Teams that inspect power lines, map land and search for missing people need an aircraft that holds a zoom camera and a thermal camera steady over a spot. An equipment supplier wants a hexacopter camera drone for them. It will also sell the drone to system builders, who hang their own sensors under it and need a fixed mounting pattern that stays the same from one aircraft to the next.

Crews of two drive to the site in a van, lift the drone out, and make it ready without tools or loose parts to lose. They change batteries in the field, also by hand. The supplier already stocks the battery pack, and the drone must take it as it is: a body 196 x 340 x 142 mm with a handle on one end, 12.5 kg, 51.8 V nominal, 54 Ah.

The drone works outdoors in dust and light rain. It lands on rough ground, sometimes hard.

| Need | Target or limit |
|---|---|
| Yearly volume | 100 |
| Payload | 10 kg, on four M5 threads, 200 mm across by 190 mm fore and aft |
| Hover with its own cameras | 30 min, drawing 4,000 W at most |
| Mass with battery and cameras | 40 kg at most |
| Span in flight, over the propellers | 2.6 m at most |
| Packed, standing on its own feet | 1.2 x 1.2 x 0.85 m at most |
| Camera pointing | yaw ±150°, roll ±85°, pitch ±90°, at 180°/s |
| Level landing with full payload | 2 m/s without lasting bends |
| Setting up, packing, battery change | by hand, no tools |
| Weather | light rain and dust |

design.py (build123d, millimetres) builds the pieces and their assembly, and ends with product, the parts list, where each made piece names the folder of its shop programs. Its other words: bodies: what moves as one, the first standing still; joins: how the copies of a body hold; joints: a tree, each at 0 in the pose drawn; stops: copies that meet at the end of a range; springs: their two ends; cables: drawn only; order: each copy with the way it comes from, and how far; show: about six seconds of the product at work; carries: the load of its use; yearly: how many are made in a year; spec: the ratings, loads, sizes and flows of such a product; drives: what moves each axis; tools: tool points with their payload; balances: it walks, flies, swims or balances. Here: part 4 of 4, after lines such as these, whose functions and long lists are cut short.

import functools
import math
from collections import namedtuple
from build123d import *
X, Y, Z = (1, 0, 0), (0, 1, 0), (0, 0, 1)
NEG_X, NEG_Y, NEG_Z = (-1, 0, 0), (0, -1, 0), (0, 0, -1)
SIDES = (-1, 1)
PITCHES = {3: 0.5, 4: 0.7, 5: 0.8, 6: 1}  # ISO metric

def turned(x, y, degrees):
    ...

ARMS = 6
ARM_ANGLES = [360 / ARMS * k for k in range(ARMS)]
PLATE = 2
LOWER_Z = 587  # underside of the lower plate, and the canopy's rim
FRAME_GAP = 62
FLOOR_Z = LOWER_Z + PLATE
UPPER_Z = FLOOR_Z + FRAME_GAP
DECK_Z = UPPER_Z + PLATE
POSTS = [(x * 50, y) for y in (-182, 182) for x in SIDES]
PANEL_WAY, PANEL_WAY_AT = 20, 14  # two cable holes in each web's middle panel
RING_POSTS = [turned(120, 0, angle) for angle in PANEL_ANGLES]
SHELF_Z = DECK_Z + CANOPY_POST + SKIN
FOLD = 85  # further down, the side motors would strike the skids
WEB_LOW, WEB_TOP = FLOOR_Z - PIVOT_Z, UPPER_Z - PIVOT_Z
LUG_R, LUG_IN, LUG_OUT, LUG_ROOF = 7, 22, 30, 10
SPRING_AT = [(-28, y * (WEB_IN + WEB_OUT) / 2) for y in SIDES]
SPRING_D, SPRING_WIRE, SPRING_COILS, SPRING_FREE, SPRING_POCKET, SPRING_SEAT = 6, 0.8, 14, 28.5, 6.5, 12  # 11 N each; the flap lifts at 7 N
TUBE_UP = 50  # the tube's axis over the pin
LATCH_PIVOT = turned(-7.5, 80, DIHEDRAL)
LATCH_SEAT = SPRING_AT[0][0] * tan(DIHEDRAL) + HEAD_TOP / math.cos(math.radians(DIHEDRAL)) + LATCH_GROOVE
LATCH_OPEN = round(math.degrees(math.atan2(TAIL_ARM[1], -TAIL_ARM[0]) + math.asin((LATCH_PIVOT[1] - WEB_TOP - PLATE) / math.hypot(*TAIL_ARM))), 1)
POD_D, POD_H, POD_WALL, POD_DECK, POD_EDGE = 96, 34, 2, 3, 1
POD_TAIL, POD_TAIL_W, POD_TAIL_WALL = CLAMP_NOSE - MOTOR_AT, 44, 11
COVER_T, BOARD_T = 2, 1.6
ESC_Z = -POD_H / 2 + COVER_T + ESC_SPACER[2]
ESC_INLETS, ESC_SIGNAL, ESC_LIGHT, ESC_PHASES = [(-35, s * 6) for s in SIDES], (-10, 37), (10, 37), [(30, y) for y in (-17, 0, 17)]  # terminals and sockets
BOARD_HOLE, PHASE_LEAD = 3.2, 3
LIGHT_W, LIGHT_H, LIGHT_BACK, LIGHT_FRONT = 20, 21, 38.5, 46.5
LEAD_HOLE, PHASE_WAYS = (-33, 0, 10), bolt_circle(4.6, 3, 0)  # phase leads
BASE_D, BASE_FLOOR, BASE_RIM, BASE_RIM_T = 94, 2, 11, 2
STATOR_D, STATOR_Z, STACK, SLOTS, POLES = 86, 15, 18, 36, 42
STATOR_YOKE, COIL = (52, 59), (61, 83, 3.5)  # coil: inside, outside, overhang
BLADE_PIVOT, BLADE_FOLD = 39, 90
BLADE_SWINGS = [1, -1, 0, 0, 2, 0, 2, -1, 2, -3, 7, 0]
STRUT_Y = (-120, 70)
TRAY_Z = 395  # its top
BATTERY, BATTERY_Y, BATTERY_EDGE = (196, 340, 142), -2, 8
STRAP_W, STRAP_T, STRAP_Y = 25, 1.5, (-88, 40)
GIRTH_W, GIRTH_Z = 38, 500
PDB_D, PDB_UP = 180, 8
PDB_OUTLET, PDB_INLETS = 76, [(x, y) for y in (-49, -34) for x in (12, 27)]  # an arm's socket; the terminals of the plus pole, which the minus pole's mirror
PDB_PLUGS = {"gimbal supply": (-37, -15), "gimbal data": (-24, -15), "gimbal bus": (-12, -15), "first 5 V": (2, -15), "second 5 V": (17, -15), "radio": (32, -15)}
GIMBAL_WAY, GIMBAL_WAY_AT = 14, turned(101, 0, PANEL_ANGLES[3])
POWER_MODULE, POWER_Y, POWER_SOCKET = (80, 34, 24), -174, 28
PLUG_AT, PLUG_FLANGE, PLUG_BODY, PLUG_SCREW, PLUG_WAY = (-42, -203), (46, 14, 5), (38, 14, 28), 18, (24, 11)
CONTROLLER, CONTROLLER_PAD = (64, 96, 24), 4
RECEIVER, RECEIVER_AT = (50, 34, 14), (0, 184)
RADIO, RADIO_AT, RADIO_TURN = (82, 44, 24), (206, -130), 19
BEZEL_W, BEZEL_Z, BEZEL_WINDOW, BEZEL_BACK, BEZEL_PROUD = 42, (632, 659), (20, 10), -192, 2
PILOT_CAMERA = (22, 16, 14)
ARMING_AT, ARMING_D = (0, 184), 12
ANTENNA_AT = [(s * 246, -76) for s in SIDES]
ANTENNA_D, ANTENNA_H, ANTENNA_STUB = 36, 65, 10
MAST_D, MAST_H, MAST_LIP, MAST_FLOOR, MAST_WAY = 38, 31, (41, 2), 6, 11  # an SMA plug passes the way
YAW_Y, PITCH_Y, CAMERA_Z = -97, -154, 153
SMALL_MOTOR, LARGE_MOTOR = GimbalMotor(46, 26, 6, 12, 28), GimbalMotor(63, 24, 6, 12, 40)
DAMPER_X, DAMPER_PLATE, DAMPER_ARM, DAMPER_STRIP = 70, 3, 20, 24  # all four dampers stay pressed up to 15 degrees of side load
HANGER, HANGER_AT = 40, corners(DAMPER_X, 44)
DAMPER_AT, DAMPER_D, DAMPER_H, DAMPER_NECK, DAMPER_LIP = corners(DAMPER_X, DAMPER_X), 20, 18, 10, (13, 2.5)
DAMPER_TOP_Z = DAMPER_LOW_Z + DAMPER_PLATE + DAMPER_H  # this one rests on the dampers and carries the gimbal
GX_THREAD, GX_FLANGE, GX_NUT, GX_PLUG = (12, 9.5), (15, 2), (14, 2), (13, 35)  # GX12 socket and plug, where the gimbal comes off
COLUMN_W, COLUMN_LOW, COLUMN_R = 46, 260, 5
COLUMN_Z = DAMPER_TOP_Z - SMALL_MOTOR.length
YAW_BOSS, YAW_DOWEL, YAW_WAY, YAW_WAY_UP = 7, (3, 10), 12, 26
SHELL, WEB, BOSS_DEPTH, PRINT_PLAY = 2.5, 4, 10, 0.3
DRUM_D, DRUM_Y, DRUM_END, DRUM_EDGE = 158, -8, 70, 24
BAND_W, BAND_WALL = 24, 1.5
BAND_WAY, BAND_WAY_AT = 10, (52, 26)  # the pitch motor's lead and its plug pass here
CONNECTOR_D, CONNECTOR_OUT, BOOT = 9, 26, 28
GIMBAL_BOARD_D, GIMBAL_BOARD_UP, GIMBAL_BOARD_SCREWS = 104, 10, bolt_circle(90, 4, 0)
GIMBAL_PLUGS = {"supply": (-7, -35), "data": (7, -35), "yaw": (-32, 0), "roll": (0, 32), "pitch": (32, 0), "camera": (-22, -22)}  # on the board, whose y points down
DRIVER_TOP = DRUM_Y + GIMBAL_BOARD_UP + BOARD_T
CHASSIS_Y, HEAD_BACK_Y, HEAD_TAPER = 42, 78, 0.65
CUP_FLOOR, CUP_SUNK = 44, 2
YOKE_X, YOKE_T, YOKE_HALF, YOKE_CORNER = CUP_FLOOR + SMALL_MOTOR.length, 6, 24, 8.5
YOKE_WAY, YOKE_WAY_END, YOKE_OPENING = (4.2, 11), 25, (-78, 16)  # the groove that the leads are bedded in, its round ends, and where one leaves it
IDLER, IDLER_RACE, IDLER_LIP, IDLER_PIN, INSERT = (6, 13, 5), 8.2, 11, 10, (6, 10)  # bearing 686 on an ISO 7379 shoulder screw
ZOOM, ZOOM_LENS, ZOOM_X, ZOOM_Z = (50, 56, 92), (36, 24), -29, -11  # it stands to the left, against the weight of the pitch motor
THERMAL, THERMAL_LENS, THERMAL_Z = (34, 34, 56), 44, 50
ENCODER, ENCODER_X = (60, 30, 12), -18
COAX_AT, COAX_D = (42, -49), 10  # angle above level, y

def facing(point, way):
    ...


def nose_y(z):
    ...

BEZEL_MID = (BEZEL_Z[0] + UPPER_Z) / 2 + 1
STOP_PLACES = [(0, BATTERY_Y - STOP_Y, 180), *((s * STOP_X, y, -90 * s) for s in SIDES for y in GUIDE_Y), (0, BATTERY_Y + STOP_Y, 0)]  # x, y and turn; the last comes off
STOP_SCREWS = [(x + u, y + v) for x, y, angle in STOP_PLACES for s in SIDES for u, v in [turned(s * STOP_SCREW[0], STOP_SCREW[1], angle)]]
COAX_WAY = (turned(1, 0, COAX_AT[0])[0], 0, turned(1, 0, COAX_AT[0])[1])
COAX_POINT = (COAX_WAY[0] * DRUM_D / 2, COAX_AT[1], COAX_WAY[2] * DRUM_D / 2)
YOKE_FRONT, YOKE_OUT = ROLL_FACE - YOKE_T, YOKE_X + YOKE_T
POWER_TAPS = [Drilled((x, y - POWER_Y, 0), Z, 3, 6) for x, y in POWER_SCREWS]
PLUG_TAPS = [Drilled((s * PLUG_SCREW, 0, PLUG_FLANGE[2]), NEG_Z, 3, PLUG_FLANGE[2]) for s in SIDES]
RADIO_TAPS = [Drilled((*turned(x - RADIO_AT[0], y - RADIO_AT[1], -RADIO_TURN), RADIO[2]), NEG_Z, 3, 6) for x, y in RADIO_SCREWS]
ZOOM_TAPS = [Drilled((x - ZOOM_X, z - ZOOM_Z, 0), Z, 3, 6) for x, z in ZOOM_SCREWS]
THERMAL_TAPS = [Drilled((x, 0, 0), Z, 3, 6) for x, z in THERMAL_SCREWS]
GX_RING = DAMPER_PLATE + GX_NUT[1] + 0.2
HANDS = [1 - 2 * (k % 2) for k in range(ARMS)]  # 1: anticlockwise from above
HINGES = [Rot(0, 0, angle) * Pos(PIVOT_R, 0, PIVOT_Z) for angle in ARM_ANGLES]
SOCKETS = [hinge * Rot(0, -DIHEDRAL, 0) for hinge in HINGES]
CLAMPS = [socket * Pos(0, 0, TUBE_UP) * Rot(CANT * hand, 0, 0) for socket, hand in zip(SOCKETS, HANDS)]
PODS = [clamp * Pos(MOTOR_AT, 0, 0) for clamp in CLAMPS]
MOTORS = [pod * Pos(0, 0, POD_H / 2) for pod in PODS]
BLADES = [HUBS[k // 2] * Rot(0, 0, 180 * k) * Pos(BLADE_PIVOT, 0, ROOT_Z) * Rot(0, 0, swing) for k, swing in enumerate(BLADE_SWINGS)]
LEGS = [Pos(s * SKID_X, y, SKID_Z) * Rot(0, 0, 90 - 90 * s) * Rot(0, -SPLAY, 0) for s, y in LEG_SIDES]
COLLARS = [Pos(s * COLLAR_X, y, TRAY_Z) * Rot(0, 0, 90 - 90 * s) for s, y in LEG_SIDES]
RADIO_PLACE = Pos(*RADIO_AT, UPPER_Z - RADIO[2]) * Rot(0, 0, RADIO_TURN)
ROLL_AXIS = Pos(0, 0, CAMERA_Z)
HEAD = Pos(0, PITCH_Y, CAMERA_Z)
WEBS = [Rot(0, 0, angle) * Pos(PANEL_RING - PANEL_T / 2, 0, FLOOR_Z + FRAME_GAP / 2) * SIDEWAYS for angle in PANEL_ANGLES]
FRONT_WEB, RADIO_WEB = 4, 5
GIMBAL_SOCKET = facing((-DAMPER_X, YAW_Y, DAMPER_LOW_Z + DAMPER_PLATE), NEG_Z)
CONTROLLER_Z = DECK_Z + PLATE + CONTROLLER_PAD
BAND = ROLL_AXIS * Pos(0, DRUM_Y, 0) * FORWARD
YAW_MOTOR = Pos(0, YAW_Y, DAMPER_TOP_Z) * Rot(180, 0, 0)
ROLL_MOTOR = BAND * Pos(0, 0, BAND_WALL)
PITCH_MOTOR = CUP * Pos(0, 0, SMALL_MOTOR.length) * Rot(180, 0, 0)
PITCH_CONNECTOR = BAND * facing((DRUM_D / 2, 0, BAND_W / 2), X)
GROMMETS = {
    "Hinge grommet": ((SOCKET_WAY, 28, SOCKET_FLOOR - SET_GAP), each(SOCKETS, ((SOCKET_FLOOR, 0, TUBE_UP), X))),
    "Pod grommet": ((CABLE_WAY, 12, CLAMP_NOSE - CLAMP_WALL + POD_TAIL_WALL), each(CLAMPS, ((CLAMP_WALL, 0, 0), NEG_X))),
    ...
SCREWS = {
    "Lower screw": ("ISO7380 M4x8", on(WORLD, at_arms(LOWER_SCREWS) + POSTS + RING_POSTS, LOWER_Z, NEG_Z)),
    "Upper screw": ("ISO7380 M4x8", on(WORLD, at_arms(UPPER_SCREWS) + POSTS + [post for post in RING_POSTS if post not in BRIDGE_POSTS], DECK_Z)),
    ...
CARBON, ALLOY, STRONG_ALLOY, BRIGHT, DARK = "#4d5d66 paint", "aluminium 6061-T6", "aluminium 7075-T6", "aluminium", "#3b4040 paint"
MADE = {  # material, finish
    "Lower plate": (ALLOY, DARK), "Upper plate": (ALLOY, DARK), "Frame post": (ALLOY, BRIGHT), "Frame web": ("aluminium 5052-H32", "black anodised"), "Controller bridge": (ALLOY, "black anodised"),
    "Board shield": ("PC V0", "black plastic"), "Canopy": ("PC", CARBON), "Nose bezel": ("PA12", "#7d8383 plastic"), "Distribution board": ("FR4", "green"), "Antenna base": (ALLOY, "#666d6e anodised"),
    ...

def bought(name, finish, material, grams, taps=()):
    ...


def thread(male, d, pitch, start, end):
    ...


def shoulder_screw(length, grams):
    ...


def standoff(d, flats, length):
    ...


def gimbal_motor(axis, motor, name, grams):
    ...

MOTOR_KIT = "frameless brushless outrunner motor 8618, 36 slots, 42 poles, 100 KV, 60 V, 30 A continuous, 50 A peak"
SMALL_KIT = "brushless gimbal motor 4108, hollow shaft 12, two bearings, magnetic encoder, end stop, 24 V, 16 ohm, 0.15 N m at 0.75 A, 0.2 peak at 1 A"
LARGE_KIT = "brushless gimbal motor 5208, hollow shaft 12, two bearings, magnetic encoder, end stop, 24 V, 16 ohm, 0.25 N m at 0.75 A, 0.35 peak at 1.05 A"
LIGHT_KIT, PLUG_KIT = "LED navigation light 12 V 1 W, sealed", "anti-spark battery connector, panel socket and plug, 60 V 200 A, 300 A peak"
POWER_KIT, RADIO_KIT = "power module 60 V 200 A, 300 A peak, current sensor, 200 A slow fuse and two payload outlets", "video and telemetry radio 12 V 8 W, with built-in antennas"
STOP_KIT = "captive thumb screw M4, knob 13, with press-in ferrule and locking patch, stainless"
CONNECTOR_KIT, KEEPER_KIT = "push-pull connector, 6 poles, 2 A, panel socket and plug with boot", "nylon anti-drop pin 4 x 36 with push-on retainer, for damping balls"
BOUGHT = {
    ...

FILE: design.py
    **{name: {"bought": size, "finish": "stainless steel"} for name, size in (("Hinge nut", "ISO7040 M5"), ("Root nut", "ISO10511 M4"), ("Strut nut", "ISO10511 M4"), ("Panel nut", "ISO4035 M12x1"),
                                                                              ("Stop nut", "CLINCH M4"), ("Payload nut", "CLINCH M5"), ("Hinge dowel", "ISO2338 4x10"), ("Yaw dowel", "ISO2338 3x10"))},
    **{name: bought(f"push-in cable grommet for a {d} hole, bore {bore}, neck {neck}", "black rubber", "TPE", 1) for name, ((d, bore, neck), _) in GROMMETS.items()},
    "Set screw": {"bought": "ISO4026 M6x12", "finish": "stainless steel"},
    "Hinge pin": shoulder_screw(2 * LUG_OUT, 17), "Idler pin": shoulder_screw(IDLER_PIN, 5.9), "Hinge spacer": bought("spacer sleeve M5 x 3, plain, outside 10, stainless", "stainless steel", "stainless steel", 1.3),
    "Idler outer ring": {"bought": "BEARING 686"}, "Idler inner ring": {"bought": "BEARING 686"}, "Idler insert": {"bought": "INSERT M5x10"},
    "Tee pin": bought("slotted spring pin ISO 8752 3 x 36, stainless", "stainless steel", "stainless spring steel", 1.2) | {"flexible": True},
    "Thumb screw": bought(STOP_KIT, "stainless steel", "stainless steel", 8.2) | thread(True, 4, PITCHES[4], -2, -7),
    "Screw ferrule": bought(STOP_KIT, "stainless steel", "stainless steel", 1.7),
    "Thermal pad": bought("soft thermal gap pad 5 W/m K, 18 x 50 x 3.5", "grey rubber", "silicone", 9.8),
    "Lead seal": bought("slit sealing grommet for a 10 hole, three cables of 3", "black rubber", "TPE", 0.8),
    "Damper pin": bought(KEEPER_KIT, "black plastic", "PA6", 0.9), "Damper retainer": bought(KEEPER_KIT, "black plastic", "PA6", 0.3),
    "Gimbal socket": bought("circular connector GX12, 6 poles, 5 A, panel socket", "nickel", "zinc", 6.3) | thread(True, GX_THREAD[0], 1, 0, GX_THREAD[1]),
    "Socket nut": bought("panel nut M12 x 1, 14 across flats, 2 thick", "nickel", "brass", 1) | thread(False, GX_THREAD[0], 1, 0, GX_NUT[1]),
    "Gimbal plug": bought("circular connector GX12, 6 poles, 5 A, cable plug", "nickel", "zinc", 12.7) | thread(False, GX_THREAD[0], 1, GX_RING, GX_THREAD[1]),
    "Pitch connector": bought(CONNECTOR_KIT, "chrome", "brass", 11), "Connector boot": bought(CONNECTOR_KIT, "black rubber", "TPU", 1),
    "Board spacer": bought("aluminium round spacer M3 x 3, plain, outside 6", BRIGHT, "aluminium", 0.2),
    "Latch pin": {"bought": "ISO2338 4x20", "finish": "stainless steel"}, "Bearing outer ring": {"bought": "BEARING 6901"}, "Bearing inner ring": {"bought": "BEARING 6901"},
    "Standoff": standoff(3, 5.5, PDB_UP), "Driver standoff": standoff(3, 5.5, GIMBAL_BOARD_UP), "Hanger": standoff(4, 7, HANGER),
    "Hinge bush": bought("flanged composite bush 6 x 8 x 8, flange 12", "zinc steel", "steel with bronze and PTFE lining", 1.8),
    "Preload washer": bought("wave spring washer for bearing 6901, 23.6 x 20.4 x 0.3, 35 N", "bright steel", "spring steel", 0.26) | {"flexible": True},
    "Stator": bought(MOTOR_KIT, "steel", "laminated silicon steel on an aluminium spider", 225), "Windings": bought(MOTOR_KIT, "copper", "enamelled copper", 135),
    "Magnet ring": bought(MOTOR_KIT, "#55585a paint", "steel ring with neodymium magnets", 170),
    "Navigation light": bought(LIGHT_KIT, "black plastic", "PC", 4), "Light lens": bought(LIGHT_KIT, "#d8dcdc plastic", "PC", 1),
    "Power module": bought(POWER_KIT, "black plastic", "PC", 90, POWER_TAPS), "Power outlet": bought(POWER_KIT, "#8e1f24 plastic", "PA6", 5),
    "Battery socket": bought(PLUG_KIT, "black plastic", "PA6", 25, PLUG_TAPS), "Battery plug": bought(PLUG_KIT, "black plastic", "PA6", 45),
    "Flight controller": bought("flight controller 5 V 3 W, cased, two power inputs, triple IMU, barometer, compass, dual GNSS receiver", "black anodised", "aluminium", 150),
    "Controller pad": bought("double-sided damping foam tape, 4 mm", "grey rubber", "foam", 3), "Receiver": bought("radio control receiver 5 V 0.5 W", "black plastic", "ABS", 20),
    "Video radio": bought(RADIO_KIT, "#2b2a27 anodised", "aluminium", 110, RADIO_TAPS), "Radio ports": bought(RADIO_KIT, BRIGHT, "aluminium", 5),
    "Pilot camera": bought("pilot's camera module 5 V 1 W", "black plastic", "ABS", 9),
    "Arming switch": bought("arming push switch 12 mm, sealed, 5 V", "#8e1f24 plastic", "PA6", 8) | thread(True, ARMING_D, 1, 0, -16),
    "Antenna": bought("helical GNSS antenna 36 x 65, with SMA lead", "#5d6364 plastic", "ASA", 35),
    "Battery": bought("lithium-ion battery pack 14S 51.8 V 54 Ah, 6 C, with handle, protection and thermistor", "#39413f plastic", "lithium cells in a PC case", 12500),
    "Girth strap": {**bought("hook-and-loop strap 38 x 1100", "#232626 fabric", "fabric", 35), "flexible": True},
    "Battery strap": {**bought("hook-and-loop battery strap 25 x 800", "#232626 fabric", "fabric", 20), "flexible": True},
    "Stop lanyard": {**bought("nylon webbing lanyard 8 wide, 180 round, closed with a snap rivet", "#232626 fabric", "fabric", 2), "flexible": True},
    "Damper": bought("silicone gimbal damping ball 20 x 18, for 10 mm holes", "black rubber", "silicone", 4),
    **gimbal_motor("Yaw", SMALL_MOTOR, SMALL_KIT, (75, 45)), **gimbal_motor("Roll", LARGE_MOTOR, LARGE_KIT, (130, 75)), **gimbal_motor("Pitch", SMALL_MOTOR, SMALL_KIT, (75, 45)),
    "Video socket": bought("SMA bulkhead socket", "brass", "brass", 3), "Camera window": bought("coated glass window 112 x 46 x 2", "#2f4a4e glass", "glass", 26),
    "Zoom camera": bought("zoom camera block, 30 x, 12 V 4 W", "black plastic", "aluminium and glass", 260, ZOOM_TAPS),
    "Thermal camera": bought("thermal camera core 640 x 512 with 50 mm lens, 5 V 1.5 W", "#3d484b anodised", "aluminium and germanium", 130, THERMAL_TAPS),
    "Video encoder": bought("video encoder module with rate gyros, 12 V 3 W", "black anodised", "aluminium", 45),
}


def point(place, *local):
    return [round(v, 3) for v in (place * Pos(*local)).position]


def way(place, *local):
    return [round(a - b, 5) for a, b in zip((place * Pos(*local)).position, place.position)]


def of(name, k=0, count=1):
    """The copies that belong to arm or leg k, when each has so many."""
    return [f"{name}-{k * count + j + 1}" for j in range(count)]


def every(name, count):
    return of(name, 0, count)


def all_screws(name):
    return every(name, len(SCREWS[name][1]))


def blade_name(k, j):
    return f"{'Left' if HANDS[k] > 0 else 'Right'} blade-{k // 2 * 2 + j + 1}"


def put(names, place=Location(), local=Z, travel=40, **more):
    return {"put": [names] if isinstance(names, str) else names, "from": way(place, *local), "travel": travel, **more}


def group(name, *steps):
    return {"group": name, "steps": list(steps)}


def arm_copies(k, counts):
    return [copy for name, count in counts.items() for copy in of(name, k, count)]


ON_ARM = {"Arm socket": 1, "Hinge bush": 2, "Arm tube": 1, "Root bolt": 1, "Root nut": 1, "Tube clamp": 1, "Pinch screw": 2, "Locating screw": 1, "Pod screw": 4, "Motor pod": 1, "Navigation light": 1, "Light lens": 1,
          "Light screw": 2, "Speed controller": 1, "Thermal pad": 1, "Pod cover": 1, "Cover screw": 4, "Motor screw": 4, "Motor base": 1, "Bearing outer ring": 2, "Preload washer": 1, "Stator": 1, "Windings": 1,
          "Set screw": 2, "Board spacer": 4, "Hinge grommet": 1, "Pod grommet": 1, "Lead seal": 1}
ON_ROTOR = {"Motor bell": 1, "Magnet ring": 1, "Motor shaft": 1, "Bearing inner ring": 2, "Bearing spacer": 1, "End washer": 1, "End screw": 1, "Propeller hub": 1, "Hub cap": 1, "Hub screw": 4, "Pivot screw": 2,
            "Blade washer": 4, "Pivot sleeve": 2}
BODIES = {"frame": ["Lower plate-1"],
          "yaw arm": ["Right yaw arm-1", "Left yaw arm-1", *every("Yaw dowel", 2), "Column grommet-1", "Roll drum-1", "Yaw rotor-1", "Roll plate-1", "Roll grommet-1", "Pitch connector-1", "Connector boot-1", "Roll stator-1",
                      "Gimbal board-1", *every("Driver standoff", 8), *(c for n in ("Yaw arm screw", "Yaw rotor screw", "Roll foot screw", "Bar screw", "Drum screw", "Driver screw") for c in all_screws(n))],
          "roll yoke": ["Pitch arm-1", "Roll dish-1", "Roll rotor-1", "Pitch stator-1", "Idler outer ring-1", "Video socket-1", *all_screws("Dish screw"), *all_screws("Roll rotor screw"), *all_screws("Pitch foot screw")],
          "camera": ["Camera housing-1", "Pitch rotor-1", "Pitch cup-1", "Idler inner ring-1", "Idler pin-1", "Idler insert-1", "Camera chassis-1", "Camera back-1", "Camera window-1", "Zoom camera-1", "Thermal camera-1",
                     "Video encoder-1", *(c for n in ("Pitch rotor screw", "Cup screw", "Camera screw", "Head screw") for c in all_screws(n))]}
JOINTS = [{"name": "gimbal yaw", "type": "hinge", "on": "frame", "moves": "yaw arm", "at": point(YAW_MOTOR, 0, 0, SMALL_MOTOR.foot), "axis": Z, "range": [-150, 150]},
          {"name": "gimbal roll", "type": "hinge", "on": "yaw arm", "moves": "roll yoke", "at": point(ROLL_MOTOR, 0, 0, LARGE_MOTOR.foot), "axis": Y, "range": [-85, 85]},
          {"name": "gimbal pitch", "type": "hinge", "on": "roll yoke", "moves": "camera", "at": point(PITCH_MOTOR, 0, 0, SMALL_MOTOR.foot), "axis": X, "range": [-90, 90]}]
DRIVES = [{"joint": f"gimbal {axis.lower()}", "by": [f"{axis} stator-1", f"{axis} rotor-1"], "rated": rated, "peak": peak, "speed": 180, "brake": False}
          for axis, rated, peak in (("Yaw", 0.15, 0.2), ("Roll", 0.25, 0.35), ("Pitch", 0.15, 0.2))]
# "glue" is epoxy on arm tubes, skids, stators and magnet rings, sealant on lights, window and sockets, and adhesive film under controller, receiver, encoder, shield, buffers and thermal pads
# "tie" is a hook-and-loop strap that is drawn tight
# The lanyard is closed through its slots, and a spot of glue at the tray's rear edge keeps it from creeping round
# Bushes, ferrules, spring pins, clinch nuts and grommets are sold oversize, and drawn at the size of their seats
JOINS = [["Controller pad-1", "Controller bridge-1", "glue"], ["Flight controller-1", "Controller pad-1", "glue"], ["Receiver-1", "Upper plate-1", "glue"], ["Pilot camera-1", "Nose bezel-1", "glue"],
         ["Board shield-1", "Lower plate-1", "glue"], ["Camera window-1", "Camera housing-1", "glue"], ["Video encoder-1", "Camera chassis-1", "glue"], ["Video socket-1", "Roll dish-1", "glue"],
         ["Pitch connector-1", "Roll plate-1", "glue"], ["Roll grommet-1", "Roll plate-1", "press"], ["Column grommet-1", "Left yaw arm-1", "press"], ["Floor grommet-1", "Lower plate-1", "press"],
         ["Idler outer ring-1", "Pitch arm-1", "press"], ["Idler insert-1", "Camera housing-1", "press"], *([dowel, "Right yaw arm-1", "press"] for dowel in every("Yaw dowel", 2)),
         *([grommet, f"Frame web-{k + 1}", "press"] for grommet, k in zip(every("Web grommet", 3), (FRONT_WEB, FRONT_WEB, RADIO_WEB))),
         *([f"Antenna-{n}", f"Antenna base-{n}", "glue"] for n in (1, 2)), *([grommet, "Upper plate-1", "press"] for grommet in every("Mast grommet", 2)),
         *([nut, "Battery tray-1", "press"] for nut in every("Stop nut", len(STOP_SCREWS)) + every("Payload nut", 4)),
         ["Girth strap-1", "Battery-1", "tie"], *([f"Battery strap-{n}", "Battery tray-1", "tie"] for n in (1, 2)),
         ["Stop lanyard-1", "Battery tray-1", "glue"], *([ferrule, "Rear stop-1", "press"] for ferrule in every("Screw ferrule", 2)),
         *([f"Damper-{n}", plate, "snap"] for n, (x, _) in enumerate(DAMPER_AT, 1) for plate in ("Upper damper plate-1", f"Lower damper plate-{1 + (x > 0)}"))]
STOPS, SPRINGS = [], []
for n in range(1, len(LEGS) + 1):
    skid = f"Skid tube-{(n + 1) // 2}"
    JOINS += [[f"Leg bracket-{n}", f"Leg strut-{n}", "clamp"], [f"Skid tee-{n}", f"Leg strut-{n}", "clamp"], [f"Tray clamp-{n}", f"Leg strut-{n}", "clamp"],
              [skid, f"Skid tee-{n}", "glue"], [f"Tee pin-{n}", f"Skid tee-{n}", "press"], [f"Skid sleeve-{n}", skid, "press"], [f"Skid cap-{n}", skid, "glue"]]
for k, (hinge, motor) in enumerate(zip(HINGES, MOTORS)):
    n = k + 1
    BODIES |= {f"arm {n}": arm_copies(k, ON_ARM), f"latch {n}": of("Latch lever", k), f"rotor {n}": arm_copies(k, ON_ROTOR),
               **{f"blade {n}{side}": [blade_name(k, j), *of("Root bush", 2 * k + j)] for j, side in enumerate("ab")}}
    JOINTS += [{"name": f"latch {n}", "type": "hinge", "on": "frame", "moves": f"latch {n}", "at": point(hinge, LATCH_PIVOT[0], 0, LATCH_PIVOT[1]), "axis": way(hinge, *NEG_Y), "range": [0, LATCH_OPEN]},
               {"name": f"fold {n}", "type": "hinge", "on": "frame", "moves": f"arm {n}", "at": point(hinge, 0, 0, 0), "axis": way(hinge, *Y), "range": [0, FOLD], "after": {f"latch {n}": LATCH_OPEN},
                "holds_by": [f"Latch lever-{n}", f"Arm socket-{n}"]},
               {"name": f"rotor {n}", "type": "hinge", "on": f"arm {n}", "moves": f"rotor {n}", "at": point(motor, 0, 0, STATOR_Z), "axis": way(motor, 0, 0, HANDS[k])},
               *({"name": f"blade {n}{side}", "type": "hinge", "on": f"rotor {n}", "moves": f"blade {n}{side}", "at": point(BLADES[2 * k + j], 0, 0, 0), "axis": way(motor, *Z),
                  "range": [s * BLADE_FOLD - BLADE_SWINGS[2 * k + j] for s in SIDES], "holds_by": [of("Blade washer", 2 * k + j, 2)[1], blade_name(k, j)]} for j, side in enumerate("ab"))]
    DRIVES.append({"joint": f"rotor {n}", "by": [f"Stator-{n}", f"Magnet ring-{n}"], "rated": 2.8, "peak": 4.7, "speed": 3900 * 6, "brake": False})  # 72 N of thrust, and 121 N at the peak
    STOPS += [{"joint": f"fold {n}", "at": at, "between": pair} for at, pair in ((0, [f"Set screw-{2 * n}", f"Hinge base-{n}"]), (FOLD, [f"Arm socket-{n}", f"Fold buffer-{n}"]))]
    STOPS += [{"joint": f"latch {n}", "at": at, "between": [f"Latch lever-{n}", stop]} for at, stop in ((0, f"Hinge base-{n}"), (LATCH_OPEN, "Upper plate-1"))]
    SPRINGS += [{"copy": spring, "from": ["frame", point(hinge, x, y, WEB_TOP - SPRING_SEAT)], "to": [f"latch {n}", point(hinge, x, y, LATCH_SEAT)]} for spring, (x, y) in zip(of("Latch spring", k, 2), SPRING_AT)]
    JOINS += [[f"Arm tube-{n}", f"Arm socket-{n}", "glue"], [f"Tube clamp-{n}", f"Arm tube-{n}", "clamp"], [f"Navigation light-{n}", f"Motor pod-{n}", "glue"], [f"Stator-{n}", f"Motor base-{n}", "glue"],
              [f"Magnet ring-{n}", f"Motor bell-{n}", "glue"], [f"Motor shaft-{n}", f"Motor bell-{n}", "press"], [f"Bearing outer ring-{2 * n}", f"Motor base-{n}", "press"],
              [f"Light lens-{n}", f"Navigation light-{n}", "glue"], [f"Thermal pad-{n}", f"Pod cover-{n}", "glue"], [f"Fold buffer-{n}", f"Hinge base-{n}", "glue"],
              *([f"{name}-{n}", f"{seat}-{n}", "press"] for name, seat in (("Hinge grommet", "Arm socket"), ("Pod grommet", "Motor pod"), ("Lead seal", "Motor base"))),
              *([pin, f"Hinge base-{n}", "press"] for pin in of("Latch pin", k, 2) + of("Hinge dowel", k, 4)), *([bush, f"Arm socket-{n}", "press"] for bush in of("Hinge bush", k, 2)),
              *([blade_name(k, j), bush, "overmould"] for j, bush in enumerate(of("Root bush", k, 2)))]


def hinge_steps(k):
    dowels = of("Hinge dowel", k, 4)
    return [group(f"hinge {k + 1}", {"put": of("Hinge base", k)}, up(dowels[:2] + of("Fold buffer", k), 25), down(dowels[2:])), down(f"@hinge {k + 1}")]


def arm_steps(k):
    """Only the upper outer ring is pressed, by its own face; shaft and inner rings slide together."""
    n, hinge, socket, clamp, motor = k + 1, HINGES[k], SOCKETS[k], CLAMPS[k], MOTORS[k]
    bearings = [list(pair) for pair in zip(of("Bearing outer ring", k, 2), of("Bearing inner ring", k, 2))]
    bushes, washers = of("Hinge bush", k, 2), of("Blade washer", k, 4)
    return [group(f"bell {n}", {"put": of("Motor bell", k)}, put(of("Motor shaft", k), motor, Z, 60), put(of("Magnet ring", k), motor, NEG_Z, 30)),
            group(f"drive {n}", {"put": of("Motor base", k)}, put(bearings[1], motor, NEG_Z), put(of("Lead seal", k), motor, Z, 20), put(of("Stator", k) + of("Windings", k), motor, Z, 30),
                  put(f"@bell {n}", motor, Z, 50), put(of("Bearing spacer", k), motor, NEG_Z), put(bearings[0], motor, NEG_Z, 15), put(of("End washer", k) + of("Preload washer", k), motor, NEG_Z, 10),
                  put(of("End screw", k), motor, NEG_Z, 15), put(of("Motor pod", k), motor, NEG_Z, 20), put(of("Motor screw", k, 4), motor, NEG_Z, 45), put(of("Tube clamp", k), clamp, NEG_X, 20),
                  put(of("Pod screw", k, 4), clamp, NEG_X, 55), put(of("Pod grommet", k), clamp, NEG_X, 55), put(of("Navigation light", k) + of("Light lens", k), motor, X, 20),
                  put(of("Light screw", k, 2), motor, X, 15), put(of("Speed controller", k), motor, NEG_Z, 15),
                  put(of("Thermal pad", k) + of("Board spacer", k, 4), motor, NEG_Z, 15), put(of("Pod cover", k), motor, NEG_Z, 15), put(of("Cover screw", k, 4), motor, NEG_Z, 15)),
            group(f"arm {n}", {"put": of("Arm socket", k)}, put(bushes[0], socket, NEG_Y, 20), put(bushes[1], socket, Y, 20), put(of("Hinge grommet", k) + of("Set screw", k, 2), socket, X, 40),
                  put(of("Arm tube", k), socket, X, 45), put(of("Root bolt", k), socket, Y, 75),
                  put(of("Root nut", k), socket, NEG_Y, 15), put(f"@drive {n}", socket, X, 40), put(of("Locating screw", k), clamp, Y, 15), put(of("Pinch screw", k, 2), clamp, Y, 35)),
            put(f"@arm {n}", socket, X, 30), put(of("Hinge pin", k), hinge, Y, 80), put(of("Hinge spacer", k), hinge, NEG_Y, 15), put(of("Hinge nut", k), hinge, NEG_Y, 15),
            put(of("Latch spring", k, 2), hinge, Z, 30), put(of("Latch lever", k), socket, Z, 20), *(put(pin, hinge, (0, s, 0), 25) for pin, s in zip(of("Latch pin", k, 2), SIDES)),
            put(of("Propeller hub", k), motor, Z, 10), put(of("Pivot sleeve", k, 2), motor, Z, 15), put(washers[::2], motor, Z, 15),
            *(step for j, bush in enumerate(of("Root bush", k, 2)) for step in (group(f"blade {2 * k + j + 1}", {"put": [bush]}, put(blade_name(k, j), motor, Z, 10)), put(f"@blade {2 * k + j + 1}", motor, Z, 40))),
            put(washers[1::2], motor, Z, 10), put(of("Hub cap", k), motor, Z, 10), put(of("Hub screw", k, 4) + of("Pivot screw", k, 2), motor, Z, 35)]


def leg_steps(side):
    steps = [{"put": of("Skid tube", side)}]
    for k, end in ((2 * side, NEG_Y), (2 * side + 1, Y)):
        steps += [put(of("Skid tee", k), local=end, travel=360), put(of("Tee pin", k), LEGS[k], X), put(of("Skid sleeve", k), local=end, travel=230), put(of("Skid cap", k), local=end, travel=20),
                  put(of("Leg strut", k), LEGS[k], Z, 45), put(of("Strut bolt", k, 2)[0], LEGS[k], X, 50), put(of("Strut nut", k, 2)[0], LEGS[k], NEG_X, 15), put(of("Tray clamp", k), LEGS[k], Z, 230)]
    pair = (2 * side, 2 * side + 1)
    return [group(f"leg {side + 1}", *steps), put(f"@leg {side + 1}", LEGS[pair[0]], NEG_Z, 50), put([of("Strut bolt", k, 2)[1] for k in pair], LEGS[pair[0]], X, 45),
            put([of("Strut nut", k, 2)[1] for k in pair], LEGS[pair[0]], NEG_X, 12)]


def up(names, travel=20):
    return put(names, local=NEG_Z, travel=travel)


def down(names, travel=20):
    return put(names, travel=travel)


GIMBAL_STEPS = [
    group("chassis", {"put": ["Camera chassis-1"]}, put(["Zoom camera-1", "Thermal camera-1"], local=NEG_Y), put(all_screws("Camera screw"), local=Y), put("Video encoder-1", local=Y)),
    group("pitch drive", {"put": ["Pitch cup-1"]}, put(["Pitch stator-1", "Pitch rotor-1"], local=X), put(all_screws("Pitch rotor screw"), local=NEG_X)),
    group("head", {"put": ["Camera housing-1"]}, put("Idler insert-1", local=NEG_X), put("Camera window-1", local=NEG_Y), put("@pitch drive", local=X), put(all_screws("Cup screw"), local=X),
          put("@chassis", local=Y, travel=125), put("Camera back-1", local=Y), put(all_screws("Head screw"), local=Y, travel=50)),
    group("roll drive", {"put": ["Roll plate-1"]}, put("Roll grommet-1", local=NEG_Y, travel=30), put(["Pitch connector-1", "Connector boot-1"], local=X),
          put(["Roll stator-1", "Roll rotor-1"], local=NEG_Y), put(all_screws("Roll foot screw"), local=Y), put(every("Driver standoff", 8), local=Y),
          put(all_screws("Driver screw")[:8], local=NEG_Y), put("Gimbal board-1", local=Y), put(all_screws("Driver screw")[8:], local=Y)),
    group("yoke", {"put": ["Pitch arm-1"]}, put(["Idler outer ring-1", "Idler inner ring-1"], local=NEG_X), put("Roll dish-1", local=NEG_Y, travel=150), put(all_screws("Dish screw"), local=NEG_Y, travel=30),
          put("Video socket-1", local=COAX_WAY)),
    group("yaw arm", {"put": ["Right yaw arm-1"]}, put(every("Yaw dowel", 2), local=NEG_X), put("Left yaw arm-1", local=NEG_X), put([*all_screws("Yaw arm screw"), "Column grommet-1"], local=NEG_X)),
    group("gimbal", {"put": ["Upper damper plate-1"]}, up(["Yaw stator-1", "Yaw rotor-1"]), down(all_screws("Yaw foot screw")), up(every("Damper", 4), 30), up(every("Lower damper plate", 2)),
          *(step for pin, retainer in zip(every("Damper pin", 4), every("Damper retainer", 4)) for step in (down(pin, 40), up(retainer))), down("Gimbal socket-1"), up("Socket nut-1"),
          up("@yaw arm"), up(all_screws("Yaw rotor screw"), 100), put("@roll drive", local=NEG_Y, travel=30), put(all_screws("Bar screw"), local=NEG_Y), put("@yoke", local=NEG_Y),
          put(all_screws("Roll rotor screw"), local=NEG_Y, travel=60), put("@head", local=NEG_Y, travel=110), put(all_screws("Pitch foot screw"), local=X), put("Idler pin-1", local=NEG_X),
          put("Roll drum-1", local=Y, travel=60), put(all_screws("Drum screw"), local=Y, travel=80)),
    up("@gimbal", 30), up(all_screws("Hanger screw")[:4]), up("Gimbal plug-1")]
# The hatch stays open until the gimbal and the arms are plugged in, and the canopy comes on after the last lead.
ORDER = [
    {"put": ["Lower plate-1"]}, *(step for k in range(ARMS) for step in hinge_steps(k)), down(every("Frame web", ARMS) + every("Frame post", len(POSTS + RING_POSTS)) + ["Board shield-1", "Floor grommet-1"]),
    put(every("Web grommet", 2), WEBS[FRONT_WEB], NEG_Z, 10), put("Web grommet-3", WEBS[RADIO_WEB], NEG_Z, 10), down(every("Standoff", 6)), up(all_screws("Lower screw") + all_screws("Standoff screw")[:6]),
    up(every("Leg bracket", 4)), down(all_screws("Bracket screw")), down("Distribution board-1"), down(all_screws("Board screw")),
    up(["Battery socket-1", "Battery plug-1"]), down(all_screws("Module screw")[2:4]), down(["Power module-1", *every("Power outlet", 2)], 70), up(all_screws("Module screw")[:2]), up("Arming switch-1"), down("Panel nut-1"),
    group("nose", {"put": ["Nose bezel-1"]}, put("Pilot camera-1", local=Y)),
    group("deck", {"put": ["Upper plate-1"]}, down(every("Standoff", 10)[6:]), up(all_screws("Standoff screw")[6:]), up(["Video radio-1", "Radio ports-1"]), down(all_screws("Module screw")[4:]),
          up("@nose"), down(all_screws("Bezel screw")), down(["Receiver-1", *every("Antenna base", 2)]), up(all_screws("Mast screw") + every("Mast grommet", 2)), down(every("Antenna", 2))),
    down("@deck", 40), down(all_screws("Upper screw")), *leg_steps(0), *leg_steps(1),
    group("tray", {"put": ["Battery tray-1"]}, up(every("Stop nut", len(STOP_SCREWS)) + every("Hanger", 4)), down(every("Payload nut", 4) + all_screws("Hanger screw")[4:]),
          down(every("Battery stop", len(STOP_PLACES) - 1) + every("Battery runner", 2)), down(all_screws("Stop screw")), up(all_screws("Runner screw"))),
    up("@tray"), up(every("Tray rail", 2)), up(all_screws("Rail screw"), 40), *(put(of("Collar screw", k), collar, NEG_Y, 25) for k, collar in enumerate(COLLARS)),
    *GIMBAL_STEPS, *(step for k in range(ARMS) for step in arm_steps(k)),
    down("Controller bridge-1"), down([*all_screws("Bridge screw"), "Controller pad-1"]), down("Flight controller-1"), down("Canopy-1", 180), down(all_screws("Canopy screw")),
    put("Battery-1", local=Y, travel=380),
    group("rear stop", {"put": ["Rear stop-1"]}, down(every("Screw ferrule", 2) + every("Thumb screw", 2))), down("@rear stop"),
    {"put": ["Girth strap-1"], "in_place": "wound"}, {"put": every("Battery strap", 2) + ["Stop lanyard-1"], "in_place": "wound"}]


def cable(d, finish, *runs):
    """A cable through runs of (body, place, points); at each point it heads from the one before to the one after."""
    stops = [(body, Vector(point(place, *p))) for body, place, points in runs for p in points]
    heads = [((stops[min(k + 1, len(stops) - 1)][1] - p).normalized() if k < len(stops) - 1 else Vector()) + ((p - stops[k - 1][1]).normalized() if k else Vector()) for k, (_, p) in enumerate(stops)]
    return {"d": d, "finish": finish, "through": [[body, list(p), [round(v, 4) for v in head.normalized()]] for (body, p), head in zip(stops, heads)]}


def in_frame(*points):
    return "frame", Location(), points


def plugged(name, *heights):
    """Points over a plug of the gimbal board."""
    x, y = GIMBAL_PLUGS[name]
    return "yaw arm", ROLL_AXIS, [(x, DRIVER_TOP + height, -y) for height in heights]


def slack_loop(start, end):
    """One turn of 50 across between the plates; it gives the 45 that a folding arm draws out."""
    return [(205 + x, start + (end - start) * k / 8, FLOOR_Z + FRAME_GAP / 2 + z) for k in range(9) for x, z in [turned(25, 0, 45 * k - 90)]]


def in_groove(z):
    """Points along the groove of the pitch arm, from the motor backward."""
    return [(YOKE_X + YOKE_WAY[0] / 2, y, z) for y in (PITCH_Y + 12, PITCH_Y + 18, YOKE_OPENING[0] - 14)]


def through_web(k, x, z=0):
    """Two points, inside and outside a web's cable hole."""
    return "frame", WEBS[k], [(x, z, -6), (x, z, 8)]


def outward(run):
    body, place, points = run
    return body, place, points[::-1]


# Supply rails
#   51.8 V (58.8 V full), 77 A in hover, 115 A with full payload, 260 A peak: battery, four 8 AWG leads, anti-spark plug (the isolator), two leads of 16 mm2, power module with a slow 200 A fuse,
#     eight 10 AWG leads, four 85 A terminals for each pole of the distribution board, and a 60 A fuse there for each arm. The suppressor clamps at 97 V; all that hangs on this rail bears 100 V.
#   From the distribution board, each with its own fuse and converter: 24 V, 3 A, behind a 58 V limiter, for the gimbal; 12 V, 1 A, for the video radio;
#     twice 5 V, 2 A, for the flight controller's two inputs, either of which also carries receiver, antennas and pilot's camera.
#   Made on the gimbal board: 12 V, 2 A, for zoom camera and video encoder; 5 V, 2 A, for the thermal camera.   Made on each speed controller: 12 V, 1 A, for gate drivers and navigation light.
# Loads and inputs
#   Rotor 1 to 6, 44 A peak from the battery and 50 A in a phase: speed controller in its pod; two 12 AWG leads in the arm tube, with an XT60 plug and ring lugs; three 14 AWG phase leads with ring lugs.
#     Each has its own throttle lead from the flight controller to an optocoupler. No brake, no encoder.
#   Gimbal yaw, roll and pitch motors with their encoders, 1.05 A at 17 V peak: three drivers on the gimbal board, a combined lead to each. The board's supply lead and its data lead (video, and a CAN bus
#     that only the gimbal is on) come from the plug on the damper plate through the yaw motor; their two-pole XH and four-pole GH plugs pass its bore one after the other.
#   Cameras: video encoder; one lead with 12 V, 5 V, gyro data and video through the pitch and roll motors to the gimbal board;
#     the video goes on to the socket on the roll dish, and through the distribution board to the radio.   Antennas, receiver, radio, pilot's camera, power module: flight controller.
#   Arming switch: flight controller, which shuts all six speed controllers off; each also stops when its throttle pulses end.
RED, WIRE, GREY = "red rubber", "black rubber", "#b9bcb8 rubber"
PDB_TOP, ESC_TOP, FC_Z = FLOOR_Z + PDB_UP + BOARD_T, ESC_Z + BOARD_T, CONTROLLER_Z + 10
FC_SIDE, FC_END = CONTROLLER[0] / 2, CONTROLLER[1] / 2
THROTTLE_PORTS = [(FC_SIDE, 0), (24, FC_END), (-24, FC_END), (-FC_SIDE, 0), (-24, -FC_END), (24, -FC_END)]
BATTERY_FRONT, PLUG_LOW = BATTERY_Y - BATTERY[1] / 2, LOWER_Z - PLUG_FLANGE[2] - PLUG_BODY[2]
CABLES = []

for k, angle in enumerate(ARM_ANGLES):
    arm, spoke, along = f"arm {k + 1}", Rot(0, 0, angle), SOCKETS[k] * Pos(0, 0, TUBE_UP)
    for s, colour in zip(SIDES, (WIRE, RED)):
        CABLES.append(cable(4, colour, ("frame", spoke, [(PDB_OUTLET, s * 3.6, PDB_TOP), (PDB_OUTLET + 6, s * 3.6, PDB_TOP + 24), (125, s * 11, 618), (168, s * 14, 598), *slack_loop(s * 14, s * 8), (250, s * 6, 606)]),
                            (arm, along, [(12, s * 5, -9), (60, s * 5, -9), (390, s * 3, -3)]),
                            (arm, PODS[k], [(POD_TAIL - 10, s * 2.6, -2), (POD_TAIL + 10, s * 2.6, -2), (ESC_INLETS[0][0] - 2, s * 5, -3), (*ESC_INLETS[s > 0], ESC_TOP)])))
    CABLES.append(cable(2.5, GREY, in_frame((*THROTTLE_PORTS[k], FC_Z)), ("frame", spoke, [(72, 0, FC_Z - 3), (84, 0, UPPER_Z - 2), (104, 0, 636), (125, 0, 628), (168, -2, 598), *slack_loop(-2, 2), (250, 0, 610)]),
                        (arm, along, [(12, 0, -6), (60, 0, -5), (390, 0, 4)]), (arm, PODS[k], [(POD_TAIL - 10, 0, 3.5), (POD_TAIL + 10, 0, 3.5), (-30, 14, 6), (ESC_SIGNAL[0] - 4, ESC_SIGNAL[1] - 3, 2), (*ESC_SIGNAL, ESC_TOP)])))
    for j, (x, y) in enumerate(PHASE_WAYS):
        CABLES.append(cable(PHASE_LEAD, WIRE, (arm, PODS[k], [(*ESC_PHASES[(1, 2, 0)[j]], ESC_TOP), (ESC_PHASES[0][0] - 8, ESC_PHASES[(1, 2, 0)[j]][1], 2), (LEAD_HOLE[0] + x + 12, y * 2, 1 + x),
                                                              *((LEAD_HOLE[0] + x, y, POD_H / 2 + z) for z in (-POD_DECK - 3, BASE_FLOOR - POD_DECK, STATOR_Z - COIL[2]))])))
    for s, colour in zip(SIDES, (RED, WIRE)):
        x, y = ESC_LIGHT[0] + s * 0.65, ESC_LIGHT[1]
        CABLES.append(cable(1.2, colour, (arm, PODS[k], [(x, y, ESC_TOP), (x + 1, y - 2, -3), (LIGHT_BACK - 6, 8 + s, -1), (LIGHT_BACK, 6 + s, -1)])))
for j in range(4):
    x, front = PLUG_AT[0] + 8 * j - 12, BATTERY_FRONT - STRAP_T - 4
    CABLES.append(cable(6.5, GREY, in_frame((x, PLUG_AT[1], PLUG_LOW), (x, PLUG_AT[1] + 8, PLUG_LOW - 26), (x, front - 3, GIRTH_Z - 10), (x - 8, front - 8, 456 - 3 * j), (-84, front - 10, 446 - 7 * j),
                                            (-128 - 4 * j, BATTERY_FRONT + 6, 474 - 3 * j), (-124, BATTERY_FRONT + 34, 470 - 7 * j), (-BATTERY[0] / 2, BATTERY_FRONT + 40, 468 - 7 * j))))
for s, colour in zip(SIDES, (WIRE, RED)):
    top = FLOOR_Z + POWER_MODULE[2]
    CABLES.append(cable(8, colour, in_frame((PLUG_AT[0] + 5 * s, PLUG_AT[1], LOWER_Z), (PLUG_AT[0] + 5 * s, PLUG_AT[1] - 1, LOWER_Z + 6), (PLUG_AT[0] + 5 * s, PLUG_AT[1] - 3, top + 4), (-26 + 9 * s, -190, top + 13), (-14 + 9 * s, POWER_Y, top))))
    for (x, y), (aside, up_by) in zip(PDB_INLETS, ((-2.7, -2.7), (2.7, -2.7), (-2.7, 2.7), (2.7, 2.7))):
        CABLES.append(cable(5, colour, in_frame((s * (20 + 2 * aside), POWER_Y + POWER_MODULE[1] / 2, top - 9 + up_by), (s * (17 + aside), -138, top - 1 + up_by)),
                            outward(through_web(FRONT_WEB, s * (PANEL_WAY_AT + aside), up_by)), in_frame((s * x, y - 22, top + 5 + up_by), (s * x, y - 5, PDB_TOP + 12), (s * x, y, PDB_TOP))))
ENCODER_END, ENCODER_MID = ENCODER_X + ENCODER[0] / 2, CHASSIS_Y + PLATE + ENCODER[2] / 2
for s, (x, y) in zip(SIDES, ANTENNA_AT):
    CABLES.append(cable(2.8, WIRE, in_frame((x, y, SHELF_Z + MAST_H - ANTENNA_STUB), (x, y, UPPER_Z - 10), (x - s * 16, y + 6, UPPER_Z - 22), (s * 168, -64, UPPER_Z - 8), (s * 120, -52, FC_Z), (s * 70, -20, FC_Z), (s * FC_SIDE, -14, FC_Z))))
for name in ("gimbal bus", "first 5 V", "second 5 V"):
    x, y = PDB_PLUGS[name]
    CABLES.append(cable(3, GREY, in_frame((x, y, PDB_TOP), (x, y - 4, 626), (x, -50, 641), (x, -72, UPPER_Z + 1), (x, -66, FC_Z - 5), (x, -FC_END, FC_Z - 4))))
for name, d, s in (("supply", 3, -1), ("data", 2.5, 1)):
    (x, y), (u, v), side = PDB_PLUGS[f"gimbal {name}"], GIMBAL_WAY_AT, 2 * s
    CABLES.append(cable(d, WIRE, in_frame((x, y, PDB_TOP), (x - 4, y - 3, 624), (u + 14, v + 8 + side, 626), (u, v + side, 604), (u, v + side, LOWER_Z - 4), (u - 18, v - 6 + side, 558), (-124, -60 + side, 510),
                                          (-142, -62 + side, TRAY_Z), (-130, -78 + side, 318), (-98, YAW_Y + side, 296), (-DAMPER_X - 5, YAW_Y + side, 302)), ("frame", GIMBAL_SOCKET, [(0, -s * 1.5, GX_PLUG[1])])))
    CABLES.append(cable(d, WIRE, ("frame", GIMBAL_SOCKET, [(0, -side, -6.5)]), in_frame((-DAMPER_X + 4, YAW_Y + side, 374), (-42, YAW_Y + side, 385), (-12, YAW_Y + side, 385), (-2, YAW_Y + side, DAMPER_TOP_Z)),
                        ("yaw arm", Location(), [(-2, YAW_Y + side, COLUMN_Z - WEB), (2 * side, YAW_Y + 8, COLUMN_LOW + 24), (2 * side, -66, COLUMN_LOW + 8), (2 * side, -20, COLUMN_LOW + 14), (2 * side, 12, COLUMN_LOW + 4),
                                                 (2 * side, 24, 232), (2 * side, 24, 204)]), plugged(name, 14, 0)))
CABLES += [
    cable(3, WIRE, in_frame((-5, POWER_Y + 10, FLOOR_Z + POWER_MODULE[2]), (-5, -148, 636), (-5, -137, UPPER_Z + 1), (-5, -114, FC_Z + 5), (-5, -FC_END, FC_Z + 5))),
    cable(2.5, WIRE, in_frame((0, nose_y(BEZEL_Z[1]) + PILOT_CAMERA[1], BEZEL_MID), (0, BEZEL_BACK + 8, BEZEL_MID), (9, -152, UPPER_Z - 8), (9, -137, UPPER_Z + 1), (9, -114, FC_Z + 5), (9, -FC_END, FC_Z + 5))),
    cable(2.5, WIRE, in_frame((0, RECEIVER_AT[1] - RECEIVER[1] / 2, DECK_Z + 8), (0, 110, FC_Z), (0, FC_END, FC_Z))),
    cable(2.5, RED, in_frame((*ARMING_AT, LOWER_Z + 16), (6, 176, 626), (14, 144, UPPER_Z - 2), (14, 112, FC_Z), (14, FC_END, FC_Z))),
    cable(4, WIRE, ("frame", RADIO_PLACE, [(-RADIO[0] / 2, 8, 16), (-RADIO[0] / 2 - 14, 12, 16)]), in_frame((138, -104, UPPER_Z - 2), (116, -78, FC_Z - 3), (64, -40, FC_Z), (FC_SIDE, -34, FC_Z))),
    cable(4, WIRE, in_frame((*PDB_PLUGS["radio"], PDB_TOP), (PDB_PLUGS["radio"][0] + 5, PDB_PLUGS["radio"][1] - 5, 624), (62, -46, 626)), through_web(RADIO_WEB, -PANEL_WAY_AT), in_frame((130, -108, 626)),
          ("frame", RADIO_PLACE, [(-RADIO[0] / 2 - 12, 16, 6), (-RADIO[0] / 2, 16, 6)])),
    cable(3.5, WIRE, plugged("yaw", 0, 12), ("yaw arm", Location(), [(-50, DRUM_Y + 22, CAMERA_Z), (-DRUM_D / 2, DRUM_Y + 19, CAMERA_Z), (-125, -8, 168), (-128, -44, 204), (-90, -80, 246), (-50, YAW_Y, COLUMN_LOW + YAW_WAY_UP - 3),
                                              (-COLUMN_W / 2, YAW_Y, COLUMN_LOW + YAW_WAY_UP), (-8, YAW_Y - 4, COLUMN_LOW + 32), (2.5, YAW_Y - 3, COLUMN_LOW + 52), (2.5, YAW_Y, COLUMN_Z - WEB)]),
          in_frame((2.5, YAW_Y, DAMPER_TOP_Z - 3), (SMALL_MOTOR.bore / 2, YAW_Y, DAMPER_TOP_Z - 1))),
    cable(3, WIRE, plugged("roll", 0, 10), ("yaw arm", ROLL_AXIS, [(8, DRIVER_TOP + 14, -50), (10, DRIVER_TOP - 2, -62), (10, DRUM_Y + 5, -46), (0, DRUM_Y + 5, -18), (0, DRUM_Y - BAND_WALL, -8)])),
    cable(3, WIRE, plugged("pitch", 0, 10), ("yaw arm", BAND, [(44, 14, -28), (*BAND_WAY_AT, -14), (*BAND_WAY_AT, -2), (*BAND_WAY_AT, BAND_WALL + 2), (BAND_WAY_AT[0] + 2, 14, BAND_W / 2 + 1), (60, 2, BAND_W / 2)]),
          ("yaw arm", PITCH_CONNECTOR, [(0, 0, -8)])),
    cable(4, WIRE, ("yaw arm", PITCH_CONNECTOR, [(0, 0, CONNECTOR_OUT), (0, 0, CONNECTOR_OUT + BOOT)]),
          ("roll yoke", ROLL_AXIS, [(176, -20, -6), (186, -50, -14), (150, -76, -12), (98, -67, 2.5), (YOKE_OUT + 4, YOKE_OPENING[0] + 4, 2.5), (YOKE_X + 2.6, YOKE_OPENING[0] - 4, 2.5), *in_groove(2.5)[::-1], (YOKE_X, PITCH_Y + 8, 2.5)])),
    cable(2, WIRE, ("roll yoke", ROLL_AXIS * facing(COAX_POINT, COAX_WAY), [(0, 0, -3), (0, 0, -30)]), ("roll yoke", ROLL_AXIS, [(10, COAX_AT[1] + 1, 9), (2.5, YOKE_FRONT, 2.5)]),
          ("yaw arm", ROLL_AXIS, [(2.5, DRUM_Y, 2.5), (2, DRIVER_TOP + 8, 2.5), (-9, DRIVER_TOP + 24, 14)]), plugged("camera", 8, 0)),
    cable(3, WIRE, ("camera", HEAD, [(ZOOM_X + ZOOM[0] / 2, 16, -6), (18, 18, -6), (27, 34, -6), (25, ENCODER_MID, -6), (ENCODER_END, ENCODER_MID, -6)])),
    cable(3, WIRE, ("camera", HEAD, [(8, 12, THERMAL_Z - THERMAL[1] / 2), (14, 14, 18), (29, 28, 5), (28, ENCODER_MID, 1), (ENCODER_END, ENCODER_MID, 1)])),
    cable(3, WIRE, ("camera", HEAD, [(ENCODER_END, ENCODER_MID, -18), (28, ENCODER_MID, -18), (34, 34, -15), (28, 14, -5), (34, 1, 0), (CUP_FLOOR, 0, 0)]),
          ("roll yoke", ROLL_AXIS, [(YOKE_X - 8, PITCH_Y - 1, 0), (YOKE_X + 0.5, PITCH_Y + 3, -1), *in_groove(-2.5), (YOKE_X + 0.5, YOKE_OPENING[0], -2.5), (YOKE_X - 7, -62, -2.5), (50, -49, -2), (28, -47, -1), (7, -48, -1),
                                    (-1, YOKE_FRONT, -1)]),
          ("yaw arm", ROLL_AXIS, [(-1, DRUM_Y, -1), (-1, DRIVER_TOP + 8, -1), (-11, DRIVER_TOP + 20, 11)]), plugged("camera", 8, 0))]


def spin(turns):
    return {f"rotor {k + 1}": 360 * turns for k in range(ARMS)}


product = {
    "name": "Hexacopter camera drone",
    "yearly": 100,
    "pieces": {**{name: {"folder": name.lower().replace(" ", "_"), "material": material, "finish": finish} for name, (material, finish) in MADE.items()}, **BOUGHT},
    "bodies": BODIES, "joins": JOINS, "joints": JOINTS, "stops": STOPS, "springs": SPRINGS, "drives": DRIVES, "cables": CABLES, "order": ORDER,
    "tools": [{"on": "Battery tray-1", "at": [0, sum(STRUT_Y) / 2, TRAY_Z - PLATE], "payload_kg": 10}],
    "balances": True,
    "carries": [{"on": ["Battery tray-1"], "newtons": 100}],
    "show": [{"move": {**spin(2), "gimbal pitch": 35}, "seconds": 1, "steady": True},
             {"move": {**spin(6), "gimbal yaw": 80, "gimbal roll": 20}, "seconds": 1.2, "steady": True},
             {"move": {**spin(11), "gimbal yaw": -80, "gimbal roll": -20, "gimbal pitch": 85}, "seconds": 1.6, "steady": True},
             {"move": {**spin(13), "gimbal yaw": 0, "gimbal roll": 0, "gimbal pitch": 0}, "seconds": 1, "steady": True},
             {"move": {"latch 5": LATCH_OPEN, "blade 5a": 80, "blade 5b": -80}, "seconds": 0.6},
             {"move": {"fold 5": FOLD}, "seconds": 1}],
    "spec": {"grams": 29000, "volts": 51.8, "watts": 4000, "run_hours": 0.5},
}
